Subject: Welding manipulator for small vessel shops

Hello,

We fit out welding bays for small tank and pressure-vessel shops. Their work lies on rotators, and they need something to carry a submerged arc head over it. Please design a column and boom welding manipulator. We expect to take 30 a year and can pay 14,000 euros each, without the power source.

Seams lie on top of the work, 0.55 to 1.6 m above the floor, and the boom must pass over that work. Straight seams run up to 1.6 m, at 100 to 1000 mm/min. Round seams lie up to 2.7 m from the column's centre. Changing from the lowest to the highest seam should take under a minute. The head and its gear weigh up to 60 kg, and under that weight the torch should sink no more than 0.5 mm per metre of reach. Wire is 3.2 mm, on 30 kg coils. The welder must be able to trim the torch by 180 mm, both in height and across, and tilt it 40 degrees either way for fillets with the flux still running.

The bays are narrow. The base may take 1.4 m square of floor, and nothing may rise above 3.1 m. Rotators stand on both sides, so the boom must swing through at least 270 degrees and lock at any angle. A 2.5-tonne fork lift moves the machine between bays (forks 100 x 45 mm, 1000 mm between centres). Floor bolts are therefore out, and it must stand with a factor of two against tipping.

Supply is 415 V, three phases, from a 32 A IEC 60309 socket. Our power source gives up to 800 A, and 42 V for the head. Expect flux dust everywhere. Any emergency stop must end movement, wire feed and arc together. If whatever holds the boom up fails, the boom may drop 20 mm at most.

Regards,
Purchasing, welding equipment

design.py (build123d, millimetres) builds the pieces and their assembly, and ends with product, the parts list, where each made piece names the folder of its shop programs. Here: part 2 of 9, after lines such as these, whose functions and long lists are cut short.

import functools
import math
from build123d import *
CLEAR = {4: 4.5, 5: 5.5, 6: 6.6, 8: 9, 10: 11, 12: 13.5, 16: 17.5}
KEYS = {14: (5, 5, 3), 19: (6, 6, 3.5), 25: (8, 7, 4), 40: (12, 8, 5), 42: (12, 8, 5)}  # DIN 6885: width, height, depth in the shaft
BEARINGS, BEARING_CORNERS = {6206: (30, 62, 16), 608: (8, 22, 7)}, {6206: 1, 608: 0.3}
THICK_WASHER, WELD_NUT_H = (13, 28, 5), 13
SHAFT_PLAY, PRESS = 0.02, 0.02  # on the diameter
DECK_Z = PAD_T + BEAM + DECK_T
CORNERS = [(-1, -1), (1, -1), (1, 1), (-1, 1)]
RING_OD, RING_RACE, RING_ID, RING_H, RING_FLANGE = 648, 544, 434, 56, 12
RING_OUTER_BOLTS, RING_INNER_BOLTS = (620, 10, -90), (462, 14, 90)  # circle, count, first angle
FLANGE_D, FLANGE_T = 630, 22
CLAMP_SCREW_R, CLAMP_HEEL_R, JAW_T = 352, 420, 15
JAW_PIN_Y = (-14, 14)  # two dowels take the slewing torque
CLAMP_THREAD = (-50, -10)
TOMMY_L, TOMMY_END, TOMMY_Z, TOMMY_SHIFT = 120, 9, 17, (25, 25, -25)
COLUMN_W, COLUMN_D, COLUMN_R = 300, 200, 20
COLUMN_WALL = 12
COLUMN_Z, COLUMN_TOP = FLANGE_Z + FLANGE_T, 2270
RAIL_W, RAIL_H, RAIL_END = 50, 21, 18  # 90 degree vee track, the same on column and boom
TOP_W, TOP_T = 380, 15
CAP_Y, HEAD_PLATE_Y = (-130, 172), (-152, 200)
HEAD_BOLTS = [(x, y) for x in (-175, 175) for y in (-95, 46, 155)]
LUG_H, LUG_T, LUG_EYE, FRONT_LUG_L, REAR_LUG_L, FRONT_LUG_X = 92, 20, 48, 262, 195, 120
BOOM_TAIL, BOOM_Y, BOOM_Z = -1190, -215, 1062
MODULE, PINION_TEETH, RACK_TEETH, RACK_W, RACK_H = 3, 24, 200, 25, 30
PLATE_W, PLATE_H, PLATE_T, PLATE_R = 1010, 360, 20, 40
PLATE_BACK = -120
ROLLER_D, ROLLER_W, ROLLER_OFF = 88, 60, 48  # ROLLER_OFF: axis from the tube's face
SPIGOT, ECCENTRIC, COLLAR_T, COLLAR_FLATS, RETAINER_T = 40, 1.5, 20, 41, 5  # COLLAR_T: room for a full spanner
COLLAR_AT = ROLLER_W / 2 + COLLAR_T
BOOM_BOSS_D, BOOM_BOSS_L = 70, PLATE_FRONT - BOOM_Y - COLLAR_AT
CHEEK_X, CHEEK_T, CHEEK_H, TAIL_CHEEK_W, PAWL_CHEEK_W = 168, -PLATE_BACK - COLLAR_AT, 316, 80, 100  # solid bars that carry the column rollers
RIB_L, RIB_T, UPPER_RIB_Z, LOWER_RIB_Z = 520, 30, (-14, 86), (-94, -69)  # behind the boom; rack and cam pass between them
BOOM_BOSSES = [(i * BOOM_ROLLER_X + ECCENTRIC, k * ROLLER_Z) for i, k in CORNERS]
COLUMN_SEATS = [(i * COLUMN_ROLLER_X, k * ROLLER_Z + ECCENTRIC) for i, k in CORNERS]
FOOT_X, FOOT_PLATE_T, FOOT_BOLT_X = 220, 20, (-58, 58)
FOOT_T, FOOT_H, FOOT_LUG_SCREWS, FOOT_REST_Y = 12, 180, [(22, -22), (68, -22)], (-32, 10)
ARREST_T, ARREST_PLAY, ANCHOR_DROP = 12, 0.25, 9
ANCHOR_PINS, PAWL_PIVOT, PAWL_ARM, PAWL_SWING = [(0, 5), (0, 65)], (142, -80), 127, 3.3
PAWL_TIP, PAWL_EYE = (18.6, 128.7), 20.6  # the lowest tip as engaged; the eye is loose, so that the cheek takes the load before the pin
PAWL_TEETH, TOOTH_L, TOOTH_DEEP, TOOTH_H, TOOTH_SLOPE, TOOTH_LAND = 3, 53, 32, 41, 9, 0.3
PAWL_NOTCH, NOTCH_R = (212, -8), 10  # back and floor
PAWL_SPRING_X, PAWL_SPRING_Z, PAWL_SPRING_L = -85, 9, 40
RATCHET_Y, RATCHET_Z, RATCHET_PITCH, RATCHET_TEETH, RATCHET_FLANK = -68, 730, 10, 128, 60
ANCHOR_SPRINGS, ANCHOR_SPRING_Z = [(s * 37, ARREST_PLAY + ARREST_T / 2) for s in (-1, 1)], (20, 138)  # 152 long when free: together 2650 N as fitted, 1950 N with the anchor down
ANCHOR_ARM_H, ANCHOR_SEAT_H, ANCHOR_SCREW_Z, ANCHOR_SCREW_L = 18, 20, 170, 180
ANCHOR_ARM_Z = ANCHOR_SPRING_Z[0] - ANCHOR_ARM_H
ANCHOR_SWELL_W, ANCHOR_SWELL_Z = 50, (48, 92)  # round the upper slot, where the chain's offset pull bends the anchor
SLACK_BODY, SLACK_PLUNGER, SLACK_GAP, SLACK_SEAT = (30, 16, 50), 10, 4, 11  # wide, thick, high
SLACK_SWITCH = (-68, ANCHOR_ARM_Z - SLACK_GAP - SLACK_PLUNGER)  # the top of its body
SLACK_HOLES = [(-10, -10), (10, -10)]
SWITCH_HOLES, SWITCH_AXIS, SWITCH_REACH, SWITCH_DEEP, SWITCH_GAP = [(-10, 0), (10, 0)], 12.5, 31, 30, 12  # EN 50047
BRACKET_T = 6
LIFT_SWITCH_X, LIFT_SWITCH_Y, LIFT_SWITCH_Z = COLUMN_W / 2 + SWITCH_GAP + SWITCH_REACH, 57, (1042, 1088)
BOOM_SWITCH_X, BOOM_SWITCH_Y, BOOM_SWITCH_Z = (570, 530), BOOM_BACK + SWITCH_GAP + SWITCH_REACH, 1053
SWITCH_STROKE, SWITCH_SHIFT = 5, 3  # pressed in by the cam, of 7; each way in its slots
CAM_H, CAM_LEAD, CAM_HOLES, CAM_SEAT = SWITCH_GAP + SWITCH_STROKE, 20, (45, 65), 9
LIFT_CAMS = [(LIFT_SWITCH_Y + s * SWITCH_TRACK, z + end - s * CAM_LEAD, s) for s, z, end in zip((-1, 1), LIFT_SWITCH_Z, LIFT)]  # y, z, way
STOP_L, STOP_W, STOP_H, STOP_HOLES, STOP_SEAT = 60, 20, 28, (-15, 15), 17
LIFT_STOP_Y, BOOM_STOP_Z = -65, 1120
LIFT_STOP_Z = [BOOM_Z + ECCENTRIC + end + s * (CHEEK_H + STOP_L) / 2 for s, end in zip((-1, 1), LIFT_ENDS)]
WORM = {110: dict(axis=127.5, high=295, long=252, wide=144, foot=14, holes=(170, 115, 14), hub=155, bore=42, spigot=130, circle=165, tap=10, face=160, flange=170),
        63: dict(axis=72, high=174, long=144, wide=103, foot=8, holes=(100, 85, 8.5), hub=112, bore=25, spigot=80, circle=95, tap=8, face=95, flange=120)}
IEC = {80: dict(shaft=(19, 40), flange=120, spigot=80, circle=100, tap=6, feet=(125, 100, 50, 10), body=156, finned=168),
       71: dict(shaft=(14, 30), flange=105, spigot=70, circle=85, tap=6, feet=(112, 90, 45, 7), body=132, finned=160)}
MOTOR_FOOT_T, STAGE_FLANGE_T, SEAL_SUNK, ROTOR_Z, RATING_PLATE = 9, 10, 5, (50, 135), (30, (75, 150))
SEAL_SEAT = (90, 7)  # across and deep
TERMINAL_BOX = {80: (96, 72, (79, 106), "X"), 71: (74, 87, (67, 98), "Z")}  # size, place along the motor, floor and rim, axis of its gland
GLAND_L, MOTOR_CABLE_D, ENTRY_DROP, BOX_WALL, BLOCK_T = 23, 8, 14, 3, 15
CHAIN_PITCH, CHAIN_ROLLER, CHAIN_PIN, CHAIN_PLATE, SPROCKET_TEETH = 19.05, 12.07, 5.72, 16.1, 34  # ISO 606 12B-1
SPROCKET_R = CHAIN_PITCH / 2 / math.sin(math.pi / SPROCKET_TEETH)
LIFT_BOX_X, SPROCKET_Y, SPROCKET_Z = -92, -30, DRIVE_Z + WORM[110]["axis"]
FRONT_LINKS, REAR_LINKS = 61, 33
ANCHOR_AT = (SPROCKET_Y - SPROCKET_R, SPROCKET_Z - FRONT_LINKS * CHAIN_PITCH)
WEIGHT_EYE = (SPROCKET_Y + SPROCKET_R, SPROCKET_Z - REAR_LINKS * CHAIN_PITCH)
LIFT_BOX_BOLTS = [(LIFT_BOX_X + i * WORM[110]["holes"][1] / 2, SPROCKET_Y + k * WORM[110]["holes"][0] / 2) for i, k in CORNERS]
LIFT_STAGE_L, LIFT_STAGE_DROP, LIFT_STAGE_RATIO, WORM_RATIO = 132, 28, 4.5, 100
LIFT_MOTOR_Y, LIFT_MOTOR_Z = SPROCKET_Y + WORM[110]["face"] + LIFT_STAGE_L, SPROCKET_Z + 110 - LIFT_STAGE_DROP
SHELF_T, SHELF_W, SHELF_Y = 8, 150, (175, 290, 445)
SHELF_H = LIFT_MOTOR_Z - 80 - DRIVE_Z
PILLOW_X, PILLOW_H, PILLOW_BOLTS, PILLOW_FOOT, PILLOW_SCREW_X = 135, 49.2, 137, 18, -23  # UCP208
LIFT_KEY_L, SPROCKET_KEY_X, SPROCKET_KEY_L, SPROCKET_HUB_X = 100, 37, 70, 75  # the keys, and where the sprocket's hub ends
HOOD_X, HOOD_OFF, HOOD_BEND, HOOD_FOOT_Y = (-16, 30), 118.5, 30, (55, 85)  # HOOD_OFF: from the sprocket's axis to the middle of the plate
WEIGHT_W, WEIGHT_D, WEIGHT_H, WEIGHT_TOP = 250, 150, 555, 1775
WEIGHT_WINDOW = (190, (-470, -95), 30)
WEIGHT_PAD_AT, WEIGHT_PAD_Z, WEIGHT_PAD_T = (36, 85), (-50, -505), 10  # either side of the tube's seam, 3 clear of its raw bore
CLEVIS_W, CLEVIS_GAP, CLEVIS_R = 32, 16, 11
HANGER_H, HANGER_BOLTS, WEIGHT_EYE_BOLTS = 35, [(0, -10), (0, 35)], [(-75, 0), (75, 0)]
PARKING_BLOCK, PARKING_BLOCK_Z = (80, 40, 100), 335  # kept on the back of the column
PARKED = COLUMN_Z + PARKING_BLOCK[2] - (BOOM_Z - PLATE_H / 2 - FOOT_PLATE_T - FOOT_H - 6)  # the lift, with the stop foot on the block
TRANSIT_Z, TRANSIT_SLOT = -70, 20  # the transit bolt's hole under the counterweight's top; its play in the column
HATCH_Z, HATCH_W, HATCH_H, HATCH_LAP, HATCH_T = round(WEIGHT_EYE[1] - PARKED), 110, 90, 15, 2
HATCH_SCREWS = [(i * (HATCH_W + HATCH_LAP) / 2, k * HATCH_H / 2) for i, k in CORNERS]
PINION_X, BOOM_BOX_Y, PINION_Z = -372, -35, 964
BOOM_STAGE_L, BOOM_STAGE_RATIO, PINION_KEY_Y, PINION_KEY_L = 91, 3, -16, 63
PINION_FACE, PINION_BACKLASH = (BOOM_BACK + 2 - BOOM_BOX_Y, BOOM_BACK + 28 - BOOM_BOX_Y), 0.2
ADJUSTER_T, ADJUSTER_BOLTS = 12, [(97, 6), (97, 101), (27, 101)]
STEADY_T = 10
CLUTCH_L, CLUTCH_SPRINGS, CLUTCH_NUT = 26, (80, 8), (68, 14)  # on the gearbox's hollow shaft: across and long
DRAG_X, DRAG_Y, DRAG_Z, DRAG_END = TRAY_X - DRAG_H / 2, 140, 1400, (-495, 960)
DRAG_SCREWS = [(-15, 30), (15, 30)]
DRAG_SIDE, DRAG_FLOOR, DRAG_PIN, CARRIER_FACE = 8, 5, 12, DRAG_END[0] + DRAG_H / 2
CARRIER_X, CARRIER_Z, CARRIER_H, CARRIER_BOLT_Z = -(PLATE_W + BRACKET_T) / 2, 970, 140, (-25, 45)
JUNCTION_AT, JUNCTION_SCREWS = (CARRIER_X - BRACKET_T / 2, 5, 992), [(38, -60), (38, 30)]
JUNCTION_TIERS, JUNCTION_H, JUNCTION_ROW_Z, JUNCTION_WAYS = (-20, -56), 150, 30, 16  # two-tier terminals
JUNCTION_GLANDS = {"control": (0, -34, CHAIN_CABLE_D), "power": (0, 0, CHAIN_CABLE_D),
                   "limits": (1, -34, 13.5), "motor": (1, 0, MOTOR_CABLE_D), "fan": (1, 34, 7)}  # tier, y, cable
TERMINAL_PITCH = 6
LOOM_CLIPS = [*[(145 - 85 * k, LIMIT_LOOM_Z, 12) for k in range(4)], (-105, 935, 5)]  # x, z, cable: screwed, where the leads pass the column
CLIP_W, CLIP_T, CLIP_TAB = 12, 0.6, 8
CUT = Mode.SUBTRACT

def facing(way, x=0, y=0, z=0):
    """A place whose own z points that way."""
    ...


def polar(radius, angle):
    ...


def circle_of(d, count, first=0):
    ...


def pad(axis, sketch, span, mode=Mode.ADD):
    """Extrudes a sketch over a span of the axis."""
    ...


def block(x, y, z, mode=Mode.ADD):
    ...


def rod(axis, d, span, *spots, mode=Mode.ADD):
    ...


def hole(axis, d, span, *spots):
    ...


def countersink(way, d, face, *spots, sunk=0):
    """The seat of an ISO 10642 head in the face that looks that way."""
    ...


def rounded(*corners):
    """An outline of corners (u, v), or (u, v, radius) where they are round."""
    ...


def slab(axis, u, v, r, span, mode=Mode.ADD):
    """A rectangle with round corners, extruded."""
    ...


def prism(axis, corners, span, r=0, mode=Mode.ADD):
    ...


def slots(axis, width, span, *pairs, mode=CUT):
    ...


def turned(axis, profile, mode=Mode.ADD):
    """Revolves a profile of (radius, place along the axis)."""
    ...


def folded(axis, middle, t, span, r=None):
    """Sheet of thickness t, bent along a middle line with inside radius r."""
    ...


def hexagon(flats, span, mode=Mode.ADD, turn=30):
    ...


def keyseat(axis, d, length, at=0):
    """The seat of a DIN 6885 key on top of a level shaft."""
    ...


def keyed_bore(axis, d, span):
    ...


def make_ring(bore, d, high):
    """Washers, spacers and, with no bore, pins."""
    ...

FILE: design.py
def make_clamp_post():
    high = COLUMN_Z - DECK_Z - 4  # it stops short of the jaw, which bears on flange and heel only
    with BuildPart() as post:
        block(35, 50, (0, high))
        hole("Z", 16, (high - 45, high))
    return post.part


def make_clamp_heel():
    high = COLUMN_Z - DECK_Z
    with BuildPart() as heel:
        block(40, 50, (0, high))
        hole("Z", 8 - PRESS, (high - 15, high), *[(0, y) for y in JAW_PIN_Y])
    return heel.part


def make_clamp_jaw():
    heel = CLAMP_HEEL_R - CLAMP_SCREW_R
    with BuildPart() as jaw:
        prism("Z", [(-77, -20), (-45, -40), (heel + 20, -40), (heel + 20, 40), (-45, 40), (-77, 20)], (0, JAW_T), r=2)
        hole("Z", CLEAR[16], (0, JAW_T))
        hole("Z", 8.2, (0, 9), *[(heel, y) for y in JAW_PIN_Y])
    return jaw.part


def make_clamp_screw():
    tip = CLAMP_THREAD[0]
    with BuildPart() as screw:
        turned("Z", [(0, tip), (6.5, tip), (8, tip + 1.5), (8, 0), (14, 0), (14, 28), (12, 30), (0, 30)])
        hole("X", 10.2, 30, (0, TOMMY_Z))
    return screw.part


def make_tommy_bar():
    """It slides in the clamp screw, captive between its two dome nuts."""
    half, tip = TOMMY_L / 2, TOMMY_L / 2 + TOMMY_END
    end = [(5, half), (3.1, half), (3.1, half + 2.65), (4, half + 2.65), (4, tip - 1), (3, tip), (0, tip)]
    with BuildPart() as bar:
        turned("X", end + [(r, -x) for r, x in reversed(end)])
    return bar.part


# Column
def make_column_flange():
    with BuildPart() as flange:
        turned("Z", [(40, 0), (RING_RACE / 2 + 3, 0), (RING_RACE / 2 + 9, 6), (FLANGE_D / 2, 6), (FLANGE_D / 2, FLANGE_T - 1), (FLANGE_D / 2 - 1, FLANGE_T), (40, FLANGE_T)])
        hole("Z", 12, (0, 18.5), *circle_of(*RING_INNER_BOLTS))
    return flange.part


def column_openings():
    """In its back: the hatch, and the transit bolt's slot."""
    sizes = ((HATCH_Z, HATCH_W, HATCH_H, 20), (WEIGHT_TOP - PARKED + TRANSIT_Z, 18, 18 + TRANSIT_SLOT, 8))
    return [[(i * wide / 2, z - COLUMN_Z + k * high / 2, r) for i, k in CORNERS] for z, wide, high, r in sizes]


def make_column():
    length, wall = (0, COLUMN_TOP - COLUMN_Z), (COLUMN_W / 2 - COLUMN_WALL - 1, COLUMN_W / 2)
    back, hatch = (COLUMN_D / 2 - COLUMN_WALL - 1, COLUMN_D / 2), HATCH_Z - COLUMN_Z
    with BuildPart() as column:
        slab("Z", COLUMN_W, COLUMN_D, COLUMN_R, length)
        slab("Z", COLUMN_W - 2 * COLUMN_WALL, COLUMN_D - 2 * COLUMN_WALL, COLUMN_R - COLUMN_WALL, length, CUT)
        hole("X", 5, wall, *[(y, z + s * along - COLUMN_Z) for y, z, s in LIFT_CAMS for along in CAM_HOLES])
        hole("X", 10, wall, *[(LIFT_STOP_Y, z + along - COLUMN_Z) for z in LIFT_STOP_Z for along in STOP_HOLES])
        for corners in column_openings():
            pad("Y", rounded(*corners), back, CUT)
        hole("Y", 5, back, *[(x, hatch + z) for x, z in HATCH_SCREWS])
        hole("Y", 16, back, (0, PARKING_BLOCK_Z - COLUMN_Z))
    return column.part


def make_hatch_cover():
    """With the carriage parked, the counterweight's chain bolt stands behind it."""
    with BuildPart() as cover:
        slab("Y", HATCH_W + 2 * HATCH_LAP, HATCH_H + 2 * HATCH_LAP, 8, (0, HATCH_T))
        hole("Y", CLEAR[5], (0, HATCH_T), *HATCH_SCREWS)
    return cover.part


def make_parking_block():
    """For transport and chain work it stands on the flange under the stop foot; its bolt then locks the counterweight through the column's slot."""
    wide, thick, high = PARKING_BLOCK
    with BuildPart() as rest:
        block(wide, (0, thick), high)
        hole("Y", CLEAR[16], (0, thick))
    return rest.part


def vee_rail(length):
    crest = RAIL_W / 2 - RAIL_H
    with BuildPart() as rail:
        prism("X", [(-RAIL_W / 2, 0), (RAIL_W / 2, 0), (crest, RAIL_H), (-crest, RAIL_H)], (0, length))
    return rail.part


def make_column_rail():
    return vee_rail(COLUMN_TOP - COLUMN_Z - 2 * RAIL_END)


def make_column_cap():
    with BuildPart() as cap:
        slab("Z", TOP_W, CAP_Y, 3, (0, TOP_T))
        slab("Z", COLUMN_W - 2 * COLUMN_WALL + 2, COLUMN_D - 2 * COLUMN_WALL + 2, 8, (0, TOP_T), CUT)
        slab("Z", 36, (CAP_Y[0] - 20, ANCHOR_AT[0] + 16), 8, (0, TOP_T), CUT)
        hole("Z", CLEAR[10], (0, TOP_T), *HEAD_BOLTS)
        hole("Z", CLEAR[12], (0, TOP_T), *LIFT_BOX_BOLTS[:2])
    return cap.part


def lifting_lug(length):
    eye = (length - LUG_H / 2, 0)
    with BuildPart() as lug:
        block(LUG_T, (0, eye[0]), LUG_H)
        rod("X", LUG_H, LUG_T, eye)
        hole("X", LUG_EYE, LUG_T, eye)
    return lug.part


def make_front_lug():
    return lifting_lug(FRONT_LUG_L)


def make_rear_lug():
    return lifting_lug(REAR_LUG_L)


def make_safety_rack():
    """Ratchet teeth with level tops, for the fall arrest. Two strips lie side by side, tooth on tooth."""
    root, tip = 10, 15
    ramp = (tip - root) * math.tan(math.radians(RATCHET_FLANK))
    teeth = [(x, k * RATCHET_PITCH + z) for k in range(RATCHET_TEETH) for x, z in ((root, 0), (tip, ramp), (tip, RATCHET_PITCH))]
    with BuildPart() as rack:
        prism("Y", [(0, 0), *teeth, (0, RATCHET_TEETH * RATCHET_PITCH)], ARREST_T)
    return rack.part


def make_limit_cam():
    spots = [(x, 0) for x in CAM_HOLES]
    with BuildPart() as cam:
        prism("Y", [(0, 0), (75, 0), (75, CAM_H), (26, CAM_H), (0, 2)], 14)
        hole("Z", CLEAR[5], (0, CAM_H), *spots)
        hole("Z", 10, (CAM_SEAT, CAM_H), *spots)
    return cam.part


def make_end_stop():
    spots = [(x, 0) for x in STOP_HOLES]
    with BuildPart() as stop:
        block(STOP_L, STOP_W, (0, STOP_H))
        hole("Z", CLEAR[10], (0, STOP_H), *spots)
        hole("Z", 17, (STOP_SEAT, STOP_H), *spots)
    return stop.part


# Geared motors. A gearbox's hollow shaft lies along y; its worm lies above, along x, and is driven from -x.
def worm_side_face(size):
    """The machined face round the output shaft: eight lobes with a pocket between each two."""
    pitch, k = WORM[size]["circle"] / 2, size / 110
    with BuildSketch() as face:
        Circle(pitch + 13 * k)
        with PolarLocations(pitch + 40 * k, 8, 22.5):
            Circle(38 * k, mode=CUT)
        with PolarLocations(pitch - 7 * k, 8, 22.5):
            SlotOverall(32 * k, 8 * k, 90, mode=CUT)
    return face.sketch


def make_worm_housing(size):
    box, k = WORM[size], size / 110
    half, floor, top, side = box["long"] / 2, -box["axis"], box["high"] - box["axis"], box["hub"] / 2 - 3
    along, across, drill = box["holes"]
    waist = (floor + 70 * k, top - 70 * k)
    with BuildSketch() as waves:  # cooling ribs on both ends
        add(rounded((0, waist[0]), (half - 12 * k, waist[0]), *[(half - (1 + 9 * (n % 2)) * k, (17 * n - 32) * k, 12 * k) for n in range(6)], (half - 10 * k, waist[1]), (0, waist[1])))
        mirror(about=Plane.YZ)
    with BuildPart() as housing:
        slab("Y", 2 * half - 22 * k, (floor + 4, top - 10 * k), 4 * k, across - 25 * k)
        pad("Y", waves.sketch, box["wide"] - 26 * k)
        rod("Y", 210 * k, box["wide"] - 16 * k)
        rod("X", 100 * k, (-box["face"], half), (0, size))
        rod("X", box["flange"], (-box["face"], 14 - box["face"]), (0, size))
        for s in (-1, 1):  # a mounting pad on both faces of each corner
            for level, way in ((floor, 1), (top, -1)):
                block((s * (half - 62 * k), s * half), box["wide"], (level, level + way * box["foot"]))
                block((s * (half - box["foot"]), s * half), box["wide"], (level, level + way * 70 * k))
        block((half - 20 * k, half - 1), 12 * k, (floor + 10, size))
        rod("Y", 20 * k, 100 * k, *[(x * k, top - 15 * k) for x in (-36, 0, 36)])
        slab("Y", 110 * k, (size + 8 * k, size + 40 * k), 3, 104 * k)
        pad("Y", worm_side_face(size), 2 * side)
        rod("Y", box["spigot"], box["hub"])
        for s in (-1, 1):
            hole("Y", box["spigot"] - 14 * k, (s * (side - SEAL_SUNK), s * (side + 3)))
            hole("Y", SEAL_SEAT[0] * k, (s * (side - SEAL_SUNK - SEAL_SEAT[1] * k), s * side))
            hole("Y", box["tap"], (s * (side - 16), s * side), *circle_of(box["circle"], 8))
        for level in ((floor, floor + box["foot"]), (top - box["foot"], top)):
            hole("Z", drill, level, *[(i * along / 2, j * across / 2) for i, j in CORNERS])
        hole("X", drill, (half - box["foot"], half), *[(s * across / 2, z) for s in (-1, 1) for z in (floor + 42 * k, top - 42 * k)])
        hole("X", 76 * k, (half - 3, half), (0, size))
        hole("Y", box["bore"] + 18.1, box["hub"])
        hole("Y", 1.6 * size, 0.3 * size + 0.2)
        hole("X", 0.44 * size + 2, size + 0.2, (0, size))
        hole("X", 0.25 * size + 0.1, (-box["face"], 0.9 * size + 1), (0, size))
    return housing.part


def make_output_seal():
    """A radial lip seal to DIN 3760, drawn at its free sizes: the rim is tight in its seat, the lip on the hollow shaft."""
    (seat, deep), shaft = SEAL_SEAT, WORM[110]["bore"] / 2 + 9
    rim, face = seat / 2, SEAL_SUNK - 2
    with BuildPart() as seal:
        turned("Z", [(rim + 0.3, -deep), (rim + 0.3, SEAL_SUNK), (rim - 3, SEAL_SUNK), (rim - 4, face), (shaft + 2, face), (shaft - 0.6, -2), (shaft - 0.6, -3), (shaft + 1, -4.5),
                     (shaft + 3.5, -4.5), (shaft + 4, face - 2.5), (rim - 2.5, face - 2.5), (rim - 2.5, -deep)])
    return seal.part


def make_worm_wheel(size):
    box = WORM[size]
    with BuildPart() as wheel:
        rod("Y", box["bore"] + 18, box["hub"])
        rod("Y", 1.56 * size - 1, 0.3 * size)
        keyed_bore("Y", box["bore"], box["hub"])
    return wheel.part


def make_worm(size):
    """With the output wheel of the first stage on its end."""
    face = WORM[size]["face"]
    with BuildPart() as worm:
        rod("X", 0.25 * size, (-face - 10, 0.9 * size))
        rod("X", 0.44 * size, size)
        rod("X", 45, (-face - 30, -face - 10))
        hole("X", 10.2, (-face - 30, -face - 14))
    return worm.part


def make_oil_plug():
    with BuildPart() as plug:
        rod("Z", 24, (0, 6))
        hexagon(8, (2, 6), CUT)
    return plug.part


def stage_input(frame):
    """The IEC face of a first stage, at z = 0."""
    motor = IEC[frame]
    hole("Z", motor["spigot"], (-3.5, 0))
    hole("Z", motor["shaft"][0] + 12.1, (-motor["shaft"][1] - 6.1, 0))
    hole("Z", CLEAR[motor["tap"]], (-STAGE_FLANGE_T, 0), *circle_of(motor["circle"], 4, 45))


def make_lift_stage():
    motor, far = IEC[80], 14 - LIFT_STAGE_L
    with BuildPart() as stage:
        with BuildSketch(Plane.XY.offset(-STAGE_FLANGE_T)):
            Circle(54)
        with BuildSketch(Plane.XY.offset(far)):
            with Locations((0, LIFT_STAGE_DROP - 8)):
                Circle(74)
        loft()
        prism("Y", [(-59, -STAGE_FLANGE_T), (59, -STAGE_FLANGE_T), (79, far), (-79, far)], 8)
        prism("X", [(0, -STAGE_FLANGE_T), (59, -STAGE_FLANGE_T), (80, -70), (110, far), (0, far)], 8)
        rod("Z", 16, (far, far + 24), *[(x, y + LIFT_STAGE_DROP) for x, y in circle_of(150, 4, 45)])
        rod("Z", motor["flange"], (-STAGE_FLANGE_T, 0))
        rod("Z", WORM[110]["flange"], (-LIFT_STAGE_L, far), (0, LIFT_STAGE_DROP))
        slots("Z", 26, (-50, -STAGE_FLANGE_T), *zip(circle_of(motor["circle"], 4, 45), circle_of(2 * motor["circle"], 4, 45)))
        stage_input(80)
        hole("Z", 10.1, (-LIFT_STAGE_L + 8, 0))
        hole("Z", 48, (-LIFT_STAGE_L, 32 - LIFT_STAGE_L), (0, LIFT_STAGE_DROP))
    return stage.part


def make_boom_stage():
    with BuildPart() as stage:
        rod("Z", 68, (-BOOM_STAGE_L, 0))
        rod("Z", IEC[71]["flange"], (-STAGE_FLANGE_T, 0))
        rod("Z", WORM[63]["flange"], (-BOOM_STAGE_L, 40 - BOOM_STAGE_L))
        stage_input(71)
        hole("Z", 10.1, (-BOOM_STAGE_L, 0))
        hole("Z", 48, (-BOOM_STAGE_L, 32 - BOOM_STAGE_L))
    return stage.part


def make_stage_pinion(frame, length):
    d, deep = IEC[frame]["shaft"]
    with BuildPart() as pinion:
        rod("Z", d + 12, (-deep - 6, -4))
        rod("Z", 10, (-length, -deep - 6))
        keyed_bore("Z", d, (-deep, -4))
    return pinion.part


def motor_feet(frame):
    across, along, first, _ = IEC[frame]["feet"]
    return [(s * across / 2, z) for s in (-1, 1) for z in (first, first + along)]


def motor_frame(frame):
    """The flange's face lies on z = 0, the body above it, the feet toward -y."""
    motor = IEC[frame]
    body, finned, (across, along, first, drill) = motor["body"], motor["finned"], motor["feet"]
    with BuildSketch() as fins:
        Circle(body / 2 - 11)
        with PolarLocations(body / 2 - 7, 28):
            Rectangle(14, 3)
    pad("Z", fins.sketch, (32, finned))
    turned("Z", [(0, -3), (motor["spigot"] / 2, -3), (motor["spigot"] / 2, 0), (motor["flange"] / 2, 0), (motor["flange"] / 2, 12), (body / 2 - 4, 18), (body / 2 - 4, 32), (0, 32)])
    for s in (-1, 1):
        block((s * (across / 2 - 30), s * (across / 2 + 11)), (-frame, MOTOR_FOOT_T - frame), (first - 12, first + along + 12))
        block((s * (across / 2 - 30), s * (across / 2 - 20)), (-frame, -0.55 * frame), (first - 12, first + along + 12))
    hole("Y", drill, (-frame, MOTOR_FOOT_T - frame), *motor_feet(frame))
    hole("Z", motor["tap"], (0, 14), *circle_of(motor["circle"], 4, 45))
    hole("Z", motor["shaft"][0] + 1.1, (-3, finned - 4))
    hole("Z", 0.85 * frame + 0.6, (ROTOR_Z[0] - 0.1, ROTOR_Z[1] + 0.1))


def gland_boss(axis, wall, spot, cable_d):
    """A gland on the low side of a wall, tightened on its cable."""
    rod(axis, cable_d + 13, (wall - 15, wall), spot)
    rod(axis, cable_d + 8, (wall - GLAND_L, wall), spot)
    hole(axis, cable_d, (wall - GLAND_L, wall + BOX_WALL), spot)


def box_entry(frame):
    """The axis of a terminal box's gland, where the box begins and ends on it, and the gland's spot."""
    size, z, (_, rim), axis = TERMINAL_BOX[frame]
    middle, spot = (0, (rim - ENTRY_DROP, z)) if axis == "X" else (z, (0, rim - ENTRY_DROP))
    return axis, middle - size / 2, middle + size / 2, spot


def terminal_box(frame):
    size, z, (floor, rim), _ = TERMINAL_BOX[frame]
    axis, near, far, spot = box_entry(frame)
    slab("Y", size, (z - size / 2, z + size / 2), 7, (floor - 23, rim))
    slab("Y", size - 2 * BOX_WALL, (z - size / 2 + BOX_WALL, z + size / 2 - BOX_WALL), 12, (floor, rim), CUT)
    gland_boss(axis, near, spot, MOTOR_CABLE_D)
    terminals = (far - BLOCK_T, far - BOX_WALL)
    block(*((terminals, (floor, rim - 4), (z - 20, z + 20)) if axis == "X" else (40, (floor, rim - 4), terminals)))


def make_terminal_lid(frame, over):
    size, z, (_, rim), _ = TERMINAL_BOX[frame]
    with BuildPart() as lid:
        slab("Y", size + 2 * over, (z - size / 2 - over, z + size / 2 + over), 9, (rim, rim + 14))
        slab("Y", size - 2 * BOX_WALL, (z - size / 2 + BOX_WALL, z + size / 2 - BOX_WALL), 12, (rim, rim + 11), CUT)
        rod("Y", 8, (rim + 14, rim + 16.5), *[(i * (size / 2 - 5), z + k * (size / 2 - 5)) for i, k in CORNERS])  # its captive screws
    return lid.part


def make_lift_motor():
    """Brake motor: the brake lies under the long cowl, and its hand release stands out of it."""
    finned = IEC[80]["finned"]
    with BuildPart() as motor:
        rod("Z", 160, (finned, finned + 140))
        fillet(motor.edges().sort_by(Axis.Z)[-1], 20)
        hole("Z", 10, (finned + 137, finned + 140), *circle_of(40, 8), *circle_of(70, 14), *circle_of(100, 20))
        motor_frame(80)
        terminal_box(80)
        rod("X", 9, 165, (0, finned + 14))  # the cowl's screws
        rod("Y", 6, (78, 120), (0, finned + 52))
        rod("Y", 12, (100, 122), (0, finned + 52))
    return motor.part


def make_boom_motor():
    """Inverter motor, with a separately fed fan in its cowl."""
    finned = IEC[71]["finned"]
    with BuildPart() as motor:
        slab("Z", 122, 122, 42, (finned, finned + 160))
        hole("Z", 9, (finned + 157, finned + 160), *circle_of(36, 8), *circle_of(64, 14), *circle_of(92, 20))
        motor_frame(71)
        terminal_box(71)
        slab("Y", 66, (finned + 62, finned + 128), 6, (50, 78))
        rod("Y", 56, (78, 112), (0, finned + 95))
        rod("Y", 16, (112, 126), (0, finned + 95))
        rod("Y", 7, (78, 80.5), *[(26 * i, finned + 95 + 26 * k) for i, k in CORNERS])  # screw heads
        for axis in "XY":
            rod(axis, 9, 127, (0, finned + 14))
        with Locations(*[Rot(0, 0, angle) * facing("+X", z=finned + 90) for angle in (45, 135)]):
            Cylinder(5, 143)  # screws of the fan's cradle
        block((-IEC[71]["body"] / 2, -50), *RATING_PLATE)
    return motor.part


def make_rating_plate():
    seat = -IEC[71]["body"] / 2
    with BuildPart() as plate:
        slab("X", *RATING_PLATE, 2, (seat - 0.8, seat))
    return plate.part


def make_motor_shaft(frame):
    d, long = IEC[frame]["shaft"]
    width, height, depth = KEYS[d]
    with BuildPart() as shaft:
        rod("Z", d, (-long, 0))
        rod("Z", d + 1, (0, IEC[frame]["finned"] - 5))
        rod("Z", 0.85 * frame, ROTOR_Z)
        block(width, (0, d / 2 + height - depth), (3 - long, -6))
    return shaft.part


# Lift
def make_head_plate():
    with BuildPart() as plate:
        slab("Z", TOP_W, HEAD_PLATE_Y, 3, (-TOP_T, 0))
        for y in (ANCHOR_AT[0], WEIGHT_EYE[0]):
            slab("Z", 34, (y - 11, y + 11), 4, (-TOP_T, 0), CUT)
        hole("Z", CLEAR[10], (-TOP_T, 0), *HEAD_BOLTS)
        hole("Z", CLEAR[12], (-TOP_T, 0), *LIFT_BOX_BOLTS)
        countersink("-Z", 12, -TOP_T, *LIFT_BOX_BOLTS[2:])
    return plate.part


def make_motor_shelf():
    foot, knee, tip = SHELF_Y
    slope = math.degrees(math.atan2(SHELF_H - SHELF_T, knee - foot))
    with BuildPart() as shelf:
        folded("X", [(foot - 55, SHELF_T / 2), (foot, SHELF_T / 2), (knee, SHELF_H - SHELF_T / 2), (tip, SHELF_H - SHELF_T / 2)], SHELF_T, SHELF_W)
        with Locations(Pos(0, foot, SHELF_T / 2) * Rot(slope, 0, 0)):
            for s in (-1, 1):  # room for the head plate's nuts
                block((s * 62, s * SHELF_W), (-80, 45), 120, CUT)
        hole("Z", CLEAR[8], (SHELF_H - SHELF_T, SHELF_H), *[(x, LIFT_MOTOR_Y + y) for x, y in motor_feet(80)])
    return shelf.part


def make_shelf_gusset():
    foot, knee, tip = SHELF_Y
    rise = SHELF_H - SHELF_T
    shift = SHELF_T / 2 * math.tan(math.atan2(rise, knee - foot) / 2)
    with BuildPart() as gusset:
        prism("X", [(foot + shift + 0.15 * (knee - foot), 0.15 * rise), (tip - 10, rise - 8), (tip - 10, rise), (knee + shift + 12, rise), (foot + shift + 0.93 * (knee - foot), 0.93 * rise)], SHELF_T)
    return gusset.part


def make_bearing_riser():
    high = WORM[110]["axis"] - PILLOW_H
    with BuildPart() as riser:
        block(55, 200, (0, high))
        hole("Z", 12, (high - 32, high), *[(0, s * PILLOW_BOLTS / 2) for s in (-1, 1)])
    return riser.part


def make_gearbox_nut_plate():
    """It lies against the gearbox's wall behind the sprocket, where no spanner reaches."""
    with BuildPart() as plate:
        block(22, 36, (0, 15))
        hole("Z", 12, (0, 15))
    return plate.part


def make_pillow_block():
    with BuildPart() as housing:
        slab("Z", 54, 184, 12, (-PILLOW_H, PILLOW_FOOT - PILLOW_H))
        rod("X", 97.6, 35)
        prism("X", [(-54, -32), (54, -32), (46, 12), (-46, 12)], 28)
        rod("Z", 7, (45, 60))
        hole("X", 51.9, 54)
        hole("X", 62.1, 18.2)
        slots("Z", 17, (-PILLOW_H, PILLOW_FOOT - PILLOW_H), *[[(0, s * PILLOW_BOLTS / 2 + e) for e in (-2, 2)] for s in (-1, 1)])
    return housing.part


def make_pillow_insert():
    with BuildPart() as insert:
        rod("X", 51.8, (-30.2, 19))
        rod("X", 62, 18)
        hole("X", 40, 70)
        hole("Z", 8, (0, 30), (PILLOW_SCREW_X, 0))
        hole("Y", 8, (0, 30), (PILLOW_SCREW_X, 0))
    return insert.part


def make_sprocket_hood():
    """Open below and toward the gearbox. Its two feet lie on the pillow block, under the bolts, in place of washers."""
    t, side, floor, foot = THICK_WASHER[2], HOOD_X[1], 1 - WORM[110]["axis"], PILLOW_FOOT - PILLOW_H
    cheek, bend = (side - t, side), HOOD_BEND + t / 2
    with BuildPart() as hood:
        folded("X", [(-HOOD_OFF, floor), (-HOOD_OFF, HOOD_OFF), (HOOD_OFF, HOOD_OFF), (HOOD_OFF, floor)], t, HOOD_X, HOOD_BEND)
        pad("X", rounded((-HOOD_OFF, floor), (HOOD_OFF, floor), (HOOD_OFF, HOOD_OFF, bend), (-HOOD_OFF, HOOD_OFF, bend)), cheek)
        slots("X", 96, cheek, [(0, 0), (0, -150)])  # lets it down over the sprocket's hub
        for s in (-1, 1):
            block((side - t, PILLOW_X + 17), tuple(s * y for y in HOOD_FOOT_Y), (foot, foot + t))
        hole("Z", CLEAR[12], (foot, foot + t), *[(PILLOW_X, s * PILLOW_BOLTS / 2) for s in (-1, 1)])
    return hood.part


def make_sprocket_shaft():
    start, collar = (LIFT_BOX_X + s * WORM[110]["hub"] / 2 for s in (-1, 1))
    box, seat, end = (42 - SHAFT_PLAY) / 2, (40 - SHAFT_PLAY) / 2, PILLOW_X + 25
    with BuildPart() as shaft:
        turned("X", [(0, start + 2), (box - 1, start + 2), (box, start + 3), (box, collar), (25, collar), (25, -5.5), (seat, -5.5), (seat, end - 1), (seat - 1, end), (0, end)])
        keyseat("X", 42, LIFT_KEY_L, LIFT_BOX_X)
        keyseat("X", 40, SPROCKET_KEY_L, SPROCKET_KEY_X)
        hole("X", 12, (start, start + 32))
    return shaft.part


def make_shaft_washer():
    with BuildPart() as washer:
        rod("Z", 64, (0, 10))
        hole("Z", CLEAR[12], (0, 10))
        countersink("+Z", 12, 10, (0, 0))
    return washer.part


def make_sprocket():
    with BuildPart() as sprocket:
        with BuildSketch(Plane.YZ):
            Circle(SPROCKET_R + 6)
            with PolarLocations(SPROCKET_R, SPROCKET_TEETH):
                Circle(CHAIN_ROLLER / 2 + 0.05, mode=CUT)
                Polygon((-2, -5.6), (8, -9.2), (8, 9.2), (-2, 5.6), align=None, mode=CUT)
        extrude(amount=5.5, both=True)
        rod("X", 90, (0, SPROCKET_HUB_X))
        keyed_bore("X", 40, (-5.5, SPROCKET_HUB_X))
        hole("Z", 8, (20, 45), (SPROCKET_KEY_X, 0))
    return sprocket.part

def make_lift_chain():
    """From the carriage over the sprocket to the counterweight, with an inner link at each end."""
    pins = [(-SPROCKET_R, -k * CHAIN_PITCH) for k in range(FRONT_LINKS, 0, -1)]
    pins += [polar(SPROCKET_R, 180 - 360 * k / SPROCKET_TEETH) for k in range(SPROCKET_TEETH // 2)]
    pins += [(SPROCKET_R, -k * CHAIN_PITCH) for k in range(REAR_LINKS + 1)]
    links = list(zip(pins, pins[1:]))
    with BuildPart() as chain:
        rod("X", CHAIN_ROLLER, 11.7, *pins)
        for s in (-1, 1):
            slots("X", CHAIN_PLATE, (s * 5.85, s * 7.8), *links[::2], mode=Mode.ADD)
            slots("X", CHAIN_PLATE - 2, (s * 7.8, s * 9.7), *links[1::2], mode=Mode.ADD)
        hole("X", CHAIN_PIN + 0.06, 20, pins[0], pins[-1])
    return chain.part


def make_chain_bolt():
    with BuildPart() as bolt:
        hexagon(11, (0, 6))
        rod("Z", CHAIN_PIN, (-32, 0))
        rod("Z", 5, (-40, 0))
    return bolt.part


def pad_spots(k):
    """On the counterweight's narrow (0) and wide (1) faces."""
    return [(s * WEIGHT_PAD_AT[k], z) for s in (-1, 1) for z in WEIGHT_PAD_Z]


def make_counterweight():
    with BuildPart() as weight:
        slab("Z", WEIGHT_W, WEIGHT_D, 12, (-WEIGHT_H, 0))
        slab("Y", *WEIGHT_WINDOW, WEIGHT_D, CUT)
        for s in (-1, 1):
            hole("X", 20, (s * (WEIGHT_W / 2 - 16), s * WEIGHT_W / 2), *pad_spots(0))
            hole("Y", 20, (s * (WEIGHT_D / 2 - 16), s * WEIGHT_D / 2), *pad_spots(1))
        hole("Z", 12, (-32, 0), *HANGER_BOLTS, *WEIGHT_EYE_BOLTS)
        hole("Y", 16, (WEIGHT_D / 2 - 42, WEIGHT_D / 2), (0, TRANSIT_Z))
    return weight.part


def make_weight_hanger():
    """The steel clevis by which the counterweight hangs."""
    y, z = WEIGHT_EYE[0], WEIGHT_EYE[1] - WEIGHT_TOP
    with BuildPart() as hanger:
        block(CLEVIS_W, (HANGER_BOLTS[0][1] - 20, y + CLEVIS_R), (0, HANGER_H))
        slab("Z", CLEVIS_GAP, (y - 16, y + 30), 6.5, (z - 12, HANGER_H), CUT)
        hole("X", 5.8, CLEVIS_W, (y, z))
        hole("Z", CLEAR[12], (0, HANGER_H), *HANGER_BOLTS)
    return hanger.part


def make_guide_pad():
    with BuildPart() as button:
        turned("Z", [(0, -14), (9.3, -14), (10.04, -12), (10.04, 0), (25, 0), (25, WEIGHT_PAD_T - 2), (22, WEIGHT_PAD_T), (0, WEIGHT_PAD_T)])
    return button.part


# Carriage
def anchor_pockets():
    """Corners and depth of the room for the anchor's springs and for their screws' heads, in the plate's back."""
    sizes = ((14, (ANCHOR_ARM_Z - 26, ANCHOR_SPRING_Z[1]), 5), (8, (ANCHOR_SPRING_Z[1] + ANCHOR_SEAT_H, PLATE_H / 2 + 10), 1))
    return [([(x + i * half, span[k > 0], 6) for i, k in CORNERS], deep) for x, _ in ANCHOR_SPRINGS for half, span, deep in sizes]


def make_carriage_plate():
    through, pinion = (-PLATE_T, 0), (PINION_X, PINION_Z - BOOM_Z)
    with BuildPart() as plate:
        slab("Y", PLATE_W, PLATE_H, PLATE_R, through)
        hole("Y", SPIGOT, through, *BOOM_BOSSES, *COLUMN_SEATS)
        hole("Y", 84, through, pinion)
        hole("Y", 10, through, *[(pinion[0] + x, pinion[1] + z) for x, z in ADJUSTER_BOLTS])
        hole("Y", 16, through, *ANCHOR_PINS, PAWL_PIVOT)
        hole("Y", 4, (-14, 0), *[(SLACK_SWITCH[0] + x, SLACK_SWITCH[1] + z) for x, z in SLACK_HOLES])
        hole("Y", 4, (-14, 0), *[(x, z + d / 2 + CLIP_TAB - BOOM_Z) for x, z, d in LOOM_CLIPS])
        for corners, deep in anchor_pockets():
            pad("Y", rounded(*corners), (-deep, 0), CUT)
        hole("X", 8, (-PLATE_W / 2, 20 - PLATE_W / 2), *[(-PLATE_T / 2, CARRIER_Z - BOOM_Z + z) for z in CARRIER_BOLT_Z])
        hole("Z", 10, (-PLATE_H / 2, 26 - PLATE_H / 2), *[(FOOT_X + x, -PLATE_T / 2) for x in FOOT_BOLT_X])
    return plate.part


def make_boom_boss():
    return make_ring(SPIGOT, BOOM_BOSS_D, BOOM_BOSS_L)


def roller_cheek(side, wide):
    block((side * CHEEK_X, side * (CHEEK_X + wide)), (0, CHEEK_T), (ECCENTRIC - CHEEK_H / 2, ECCENTRIC + CHEEK_H / 2))
    hole("Y", SPIGOT, (0, CHEEK_T), *[(x, z) for x, z in COLUMN_SEATS if side * x > 0])


def make_tail_cheek():
    with BuildPart() as cheek:
        roller_cheek(-1, TAIL_CHEEK_W)
    return cheek.part


def pawl_notch():
    """Its roof lies just over the engaged tooth."""
    (back, floor), (tip_x, tip_z), mouth = PAWL_NOTCH, (a + b for a, b in zip(PAWL_PIVOT, PAWL_TIP)), CHEEK_X - 2 * NOTCH_R
    roof = lambda x: tip_z + tooth_top(x - tip_x) + ARREST_PLAY
    return [(x, z, NOTCH_R) for x, z in ((mouth, floor), (back, floor), (back, roof(back)), (mouth, roof(mouth)))]


def make_pawl_cheek():
    """In a fall it lands on the pawl's tooth, and that on the racks."""
    with BuildPart() as cheek:
        roller_cheek(1, PAWL_CHEEK_W)
        pad("Y", rounded(*pawl_notch()), (0, CHEEK_T), CUT)
    return cheek.part


def make_upper_rib():
    """The two ribs tie the cheeks across the column's front. The boom's end stops meet this one."""
    with BuildPart() as rib:
        block(RIB_L, (-RIB_T, 0), UPPER_RIB_Z)
        hole("Y", CLEAR[16], (-RIB_T, 0), *ANCHOR_PINS)  # run-out of the tap
    return rib.part


def make_lower_rib():
    with BuildPart() as rib:
        block(RIB_L, (-RIB_T, 0), LOWER_RIB_Z)
    return rib.part


def eccentric_axle(boss):
    """The journal is centred on the origin. Turning the collar's flats brings the roller onto its rail."""
    journal, half, foot = BEARINGS[6206][0], ROLLER_W / 2, 1 - COLLAR_AT - boss - PLATE_T
    with BuildPart() as axle:
        rod("Z", 50, (-COLLAR_AT, -half - 2))
        block(50, COLLAR_FLATS, (-COLLAR_AT, 0), Mode.INTERSECT)
        turned("Z", [(0, -half - 2), (19, -half - 2), (19, -half), (journal / 2, -half), (journal / 2, half - 1.5), (journal / 2 - 1, half - 0.5), (0, half - 0.5)])
        rod("Z", SPIGOT - 0.04, (foot, -COLLAR_AT), (ECCENTRIC, 0))
        chamfer(axle.edges().sort_by(Axis.Z)[0], 1)
        hole("Z", 12, (half - 28, half))
        hole("Z", 12, (foot, foot + 30), (ECCENTRIC, 0))
    return axle.part


def make_boom_axle():
    return eccentric_axle(BOOM_BOSS_L)


def make_column_axle():
    return eccentric_axle(CHEEK_T)


def make_vee_roller():
    _, outer, wide = BEARINGS[6206]
    apex, rim, half = ROLLER_OFF - RAIL_W / 2, ROLLER_D / 2, ROLLER_W / 2
    seat = (outer - PRESS) / 2
    side = [(apex + 3, 3), (rim, rim - apex), (rim, half - 1.5), (rim - 1.5, half), (seat + 0.6, half), (seat, half - 1), (seat, half - wide + 0.8), (seat - 0.8, half - wide),
            (27, half - wide), (26, half - wide - 1), (19, half - wide - 1)]
    with BuildPart() as roller:
        turned("Z", side + [(r, -z) for r, z in reversed(side)])
    return roller.part


def make_bearing_spacer():
    return make_ring(30.2, 36, ROLLER_W - 2 * BEARINGS[6206][2])


def make_roller_washer():
    return make_ring(CLEAR[12], 39, RETAINER_T)


def make_axle_washer():
    return make_ring(CLEAR[12], 50, RETAINER_T)


def make_stop_foot_plate():
    with BuildPart() as plate:
        slab("Z", 165, 50, 3, (-FOOT_PLATE_T, 0))
        hole("Z", CLEAR[10], (-FOOT_PLATE_T, 0), *[(x, 0) for x in FOOT_BOLT_X])
    return plate.part


def make_stop_foot_lug():
    with BuildPart() as lug:
        block((0, 30), (-25, 86), (-40, 0))
        hole("X", 8, (0, 30), *FOOT_LUG_SCREWS)
    return lug.part


def make_stop_foot():
    """It stays clear of the flange in service, and is let down onto the parking block for transport and chain work."""
    step = 14 - FOOT_H
    with BuildPart() as foot:
        prism("X", [(86, 0), (-16, 0), (-85, -102), (-85, step), (-68, step), (-68, -FOOT_H), (39, -FOOT_H), (39, step), (86, step)], FOOT_T, r=2)
        hole("X", CLEAR[8], FOOT_T, *FOOT_LUG_SCREWS)
        hole("Z", 6, (-FOOT_H, 18 - FOOT_H), *[(0, y) for y in FOOT_REST_Y])
    return foot.part


def make_chain_anchor():
    """The carriage's weight, 3400 N or more, holds it up against two springs. If the chain breaks, or the drive lets go and only the
    counterweight pulls (1450 N at most), the springs drive it down: it frees the pawl and presses the slack switch."""
    flat, eye = (ARREST_PLAY, ARREST_PLAY + ARREST_T), (ANCHOR_AT[0] - PLATE_BACK, ANCHOR_AT[1] - BOOM_Z)
    foot, seat = PAWL_PIVOT[1] - 26, ANCHOR_SPRING_Z[0]
    side = lambda arm: [(25, foot), (25, -45), (20, -25, 10), (20, ANCHOR_ARM_Z, 6.5), (arm, ANCHOR_ARM_Z), (arm, seat), (20, seat, 6.5),
                        (20, 36, 10), *[(ANCHOR_SWELL_W / 2, z) for z in ANCHOR_SWELL_Z], (16, 130, 10), (16, eye[1])]
    with BuildPart() as anchor:
        pad("Y", rounded(*side(ANCHOR_SPRINGS[1][0] + 12), *[(-x, *rest) for x, *rest in reversed(side(10 - SLACK_SWITCH[0]))]), flat)
        hole("Z", 8, (ANCHOR_ARM_Z, seat), *ANCHOR_SPRINGS)
        block(CLEVIS_W, (eye[0] - CLEVIS_R, flat[1]), (eye[1] - 13, eye[1] + CLEVIS_R))
        block(CLEVIS_GAP, (eye[0] - CLEVIS_R, eye[0] + CLEVIS_R), (eye[1] - 13, eye[1] + CLEVIS_R), CUT)
        hole("X", 5.8, CLEVIS_W, eye)
        slots("Y", 20.1, flat, *[[(x, z + 0.05), (x, z + ANCHOR_DROP - 0.05)] for x, z in ANCHOR_PINS])
        slab("Y", (2, 40), (PAWL_PIVOT[1] - 10, PAWL_PIVOT[1] + 11 + ANCHOR_DROP), 6.5, flat, CUT)
    return anchor.part


def make_anchor_spring_seat():
    """The screw that guides the spring slides in it, and draws the spring up for fitting."""
    with BuildPart() as seat:
        block(28, (0, 15), (0, ANCHOR_SEAT_H))
        hole("Z", CLEAR[8], (0, ANCHOR_SEAT_H), (0, ANCHOR_SPRINGS[0][1]))
    return seat.part


def make_anchor_spring():
    return make_ring(10, 20, ANCHOR_SPRING_Z[1] - ANCHOR_SPRING_Z[0])


def make_pawl():
    flat, neck = (ARREST_PLAY, ARREST_PLAY + ARREST_T), 20 - PAWL_ARM
    with BuildPart() as pawl:
        prism("Y", [(-PAWL_ARM, -6), (neck, -6), (-18, -19), (18, -19), (18, 70), (64, 116), (66, 158), (14, 166), (-18, 40), (-40, 14), (neck + 10, 14), (neck, 6), (-PAWL_ARM, 6)], flat, r=4)
        rod("Y", 20, flat, (-PAWL_ARM, 0))
        hole("Y", PAWL_EYE, flat)
        hole("Z", 8.5, (PAWL_SPRING_Z, 15), (PAWL_SPRING_X, sum(flat) / 2))
    return pawl.part


def tooth_top(x):
    return TOOTH_H - x * math.tan(math.radians(TOOTH_SLOPE))


def tooth_root():
    return (RATCHET_PITCH - TOOTH_LAND) / math.tan(math.radians(RATCHET_FLANK))


def make_pawl_tooth():
    """Three teeth bear on both racks, 317 mm2 in all. The top is square to the line from the pawl's pivot."""
    root = tooth_root()
    teeth = [(x, k * RATCHET_PITCH + z) for k in range(PAWL_TEETH) for x, z in ((0, 0), (0, TOOTH_LAND), (root, RATCHET_PITCH))]
    with BuildPart() as tooth:
        pad("Y", rounded((TOOTH_DEEP, 0), (TOOTH_DEEP, tooth_top(TOOTH_DEEP)), (root, tooth_top(root)), (*teeth[-1], 10), *reversed(teeth[:-1])), (0, TOOTH_L))
    return tooth.part


def make_slack_switch():
    wide, thick, high = SLACK_BODY
    with BuildPart() as switch:
        slab("Y", wide, (-high, 0), 2, (0, thick))
        hole("Y", 4.3, (0, thick), *SLACK_HOLES)
        hole("Y", 7.5, (SLACK_SEAT, thick), *SLACK_HOLES)
        hole("Z", 7.1, (-20, 0), (0, thick / 2))
    return switch.part


def make_slack_plunger():
    with BuildPart() as plunger:
        rod("Z", 7, (-14, SLACK_PLUNGER), (0, SLACK_BODY[1] / 2))
        fillet(plunger.edges().sort_by(Axis.Z)[-1], 2)
    return plunger.part


def make_shoulder_pin():
    shoulder = ARREST_T + 2 * ARREST_PLAY
    with BuildPart() as pin:
        turned("Z", [(0, -18), (6.5, -18), (8, -16.5), (8, -3.15), (6.6, -3.15), (6.6, 0), (9.97, 0), (9.97, shoulder), (16, shoulder), (16, shoulder + 3.5), (15.5, shoulder + 4), (0, shoulder + 4)])
        hole("Z", 8.1, (shoulder - 5, shoulder + 4))  # pilot and chip room of the socket
        hexagon(8, (shoulder - 3, shoulder + 4), CUT)
    return pin.part


def make_spring_block():
    with BuildPart() as seat:
        block(24, (0, 15), (-19, 16))
        hole("Z", 8.5, (-19, 0), (0, ARREST_PLAY + ARREST_T / 2))
    return seat.part


def make_pawl_spring():
    return make_ring(4.8, 8, PAWL_SPRING_L)


def make_limit_switch():
    with BuildPart() as switch:
        slab("Z", 31, (-55, 12), 3, (0, SWITCH_DEEP))
        hole("Z", 4.3, (0, SWITCH_DEEP), *SWITCH_HOLES)
        hole("Y", 8.1, (-2, 12), (0, SWITCH_AXIS))
    return switch.part


def make_switch_plunger():
    with BuildPart() as plunger:
        rod("Y", 8, (5, SWITCH_REACH - 6), (0, SWITCH_AXIS))
        rod("Z", 11, (SWITCH_AXIS - 2, SWITCH_AXIS + 2), (0, SWITCH_REACH - 5.5))
    return plunger.part


def make_lift_switch_bracket():
    reach = LIFT_SWITCH_Y - PLATE_BACK
    with BuildPart() as bracket:
        folded("Z", [(120, 0), (120, reach), (-12, reach)], BRACKET_T, 96)
        slots("Y", CLEAR[4], (reach - BRACKET_T, reach + BRACKET_T), *[[(s * SWITCH_SHIFT, z - BOOM_Z + along) for s in (-1, 1)] for z in LIFT_SWITCH_Z for along, _ in SWITCH_HOLES])
    return bracket.part


def make_boom_switch_shelf():
    with BuildPart() as shelf:
        prism("Z", [(-45, 0), (5, 0), (5, -24), (90, -24), (90, 45), (-45, 45)], BRACKET_T, r=2)
        slots("Z", CLEAR[4], BRACKET_T, *[[(x - PLATE_W / 2 + along, BOOM_SWITCH_Y - PLATE_BACK + s * SWITCH_SHIFT) for s in (-1, 1)] for x in BOOM_SWITCH_X for along, _ in SWITCH_HOLES])
    return shelf.part


def make_chain_carrier():
    """Carries the junction box and the moving end of the cable chain."""
    jog = CARRIER_FACE + BRACKET_T / 2 - CARRIER_X
    with BuildPart() as carrier:
        folded("Z", [(0, -PLATE_T), (0, 182), (jog, 214), (jog, 300)], BRACKET_T, CARRIER_H)
        hole("X", CLEAR[8], BRACKET_T, *[(-PLATE_T / 2, z) for z in CARRIER_BOLT_Z])
        hole("X", CLEAR[6], BRACKET_T, *[(JUNCTION_AT[1] - PLATE_BACK + y, JUNCTION_AT[2] - CARRIER_Z + z) for y, z in JUNCTION_SCREWS])
        hole("X", 6, (jog - BRACKET_T, jog + BRACKET_T), *[(DRAG_Y - PLATE_BACK + y, DRAG_END[1] - CARRIER_Z + z) for y, z in DRAG_SCREWS])
    return carrier.part


def make_junction_box():
    with BuildPart() as box:
        slab("X", 110, JUNCTION_H, 8, (-74, 0))
        slab("X", 110 - 2 * BOX_WALL, JUNCTION_H - 2 * BOX_WALL, 5, (-74, -BOX_WALL), CUT)
        block((-68, -BOX_WALL), JUNCTION_WAYS * TERMINAL_PITCH, (JUNCTION_ROW_Z, JUNCTION_ROW_Z + 32))
        for tier, y, cable_d in JUNCTION_GLANDS.values():
            gland_boss("Z", -JUNCTION_H / 2, (JUNCTION_TIERS[tier], y), cable_d)
        rod("X", 12, (-13, 0), *JUNCTION_SCREWS)
        hole("X", 6, (-12, 0), *JUNCTION_SCREWS)
    return box.part


def make_junction_lid():
    with BuildPart() as lid:
        slab("X", 114, JUNCTION_H + 4, 10, (-90, -74))
        slab("X", 110 - 2 * BOX_WALL, JUNCTION_H - 2 * BOX_WALL, 5, (-87, -74), CUT)
        rod("X", 9, (-92, -90), *[(48 * i, 68 * k) for i, k in CORNERS])  # its captive screws
    return lid.part


# Boom drive
def make_adjuster_plate():
    """Its slots set the pinion's mesh. The boss takes the side face of a worm box 063."""
    box = WORM[63]
    face = BOOM_BOX_Y - box["hub"] / 2 + 3 - PLATE_BACK
    with BuildPart() as plate:
        slab("Y", (-59, 117), (-74, 121), 10, (0, ADJUSTER_T))
        rod("Y", 116, (0, face))
        hole("Y", box["spigot"], (0, face))
        hole("Y", CLEAR[8], (0, face), *circle_of(box["circle"], 4, 45))
        hole("Y", 14, (0, 14), *circle_of(box["circle"], 4, 45))
        slots("Y", CLEAR[10], (0, ADJUSTER_T), *[[(x, z - 2), (x, z + 2)] for x, z in ADJUSTER_BOLTS])
    return plate.part


def make_motor_steady():
    with BuildPart() as steady:
        prism("X", [(0, 20), (155, 20), (155, 150), (14, 150), (0, 130)], (0, STEADY_T), r=3)
        slots("X", 7.5, (0, STEADY_T), *[[(BOOM_BOX_Y - PLATE_BACK + y, z + e) for e in (-2, 2)] for y, z in motor_feet(71)])
    return steady.part


def make_steady_nut_bar():
    _, along, first, _ = IEC[71]["feet"]
    with BuildPart() as bar:
        block(15, (0, 8), (first - 9, first + along + 9))
        hole("Y", 6, (0, 8), (0, first), (0, first + along))
    return bar.part


def gear_outline(teeth, backlash, module=MODULE):
    """20 degree involute teeth; one points along +y."""
    pitch = module * teeth / 2
    base, root, tip = pitch * math.cos(math.radians(20)), pitch - 1.25 * module, pitch + module
    roll = lambda r: math.degrees(math.tan(math.acos(base / r)) - math.acos(base / r))
    half, foot = 90 / teeth - math.degrees(backlash / 2 / pitch) + roll(pitch), max(base, root)
    radii, at_root = [foot + (tip - foot) * (k / 5) ** 1.5 for k in range(6)], half - roll(foot)
    with BuildSketch() as outline:
        with BuildLine():
            for middle in (90 + 360 * k / teeth for k in range(teeth)):
                for s in (-1, 1):
                    if foot > root:
                        Line(polar(root, middle + s * half), polar(foot, middle + s * half))
                    Spline(*[polar(r, middle + s * (half - roll(r))) for r in radii])
                ThreePointArc(*[polar(tip, middle + s * (half - roll(tip))) for s in (-1, 0, 1)])
                ThreePointArc(polar(root, middle + at_root), polar(root, middle + 180 / teeth), polar(root, middle + 360 / teeth - at_root))
        make_face()
    return outline.sketch


def make_clutch_wheel():
    """The gearbox's output with its slip clutch: a ring nut and disc springs press the worm wheel between two friction cones."""
    hub, (spring_d, spring_l), (nut_d, nut_l) = WORM[63]["hub"] / 2, CLUTCH_SPRINGS, CLUTCH_NUT
    nut = (hub + 2 + spring_l, hub + 2 + spring_l + nut_l)
    with BuildPart() as clutch:
        add(make_worm_wheel(63))
        rod("Y", WORM[63]["bore"] + 15, (hub, hub + CLUTCH_L))
        rod("Y", spring_d, (hub + 2, nut[0]))
        rod("Y", nut_d, nut)
        hole("Y", 7, nut, *circle_of(nut_d, 4))
        hole("Y", WORM[63]["bore"], (hub, hub + CLUTCH_L))
    return clutch.part


def make_pinion_shaft():
    back, hub, seat = PINION_FACE[1], WORM[63]["hub"] / 2, (WORM[63]["bore"] - SHAFT_PLAY) / 2
    end = hub + CLUTCH_L
    with BuildPart() as shaft:
        pad("Y", gear_outline(PINION_TEETH, PINION_BACKLASH), PINION_FACE)
        turned("Y", [(0, back), (17.5, back), (17.5, -hub), (seat, -hub), (seat, end - 3), (seat - 1, end - 2), (0, end - 2)])
        keyseat("Y", 25, PINION_KEY_L, PINION_KEY_Y)
        hole("Y", 12, (end - 28, end))
    return shaft.part
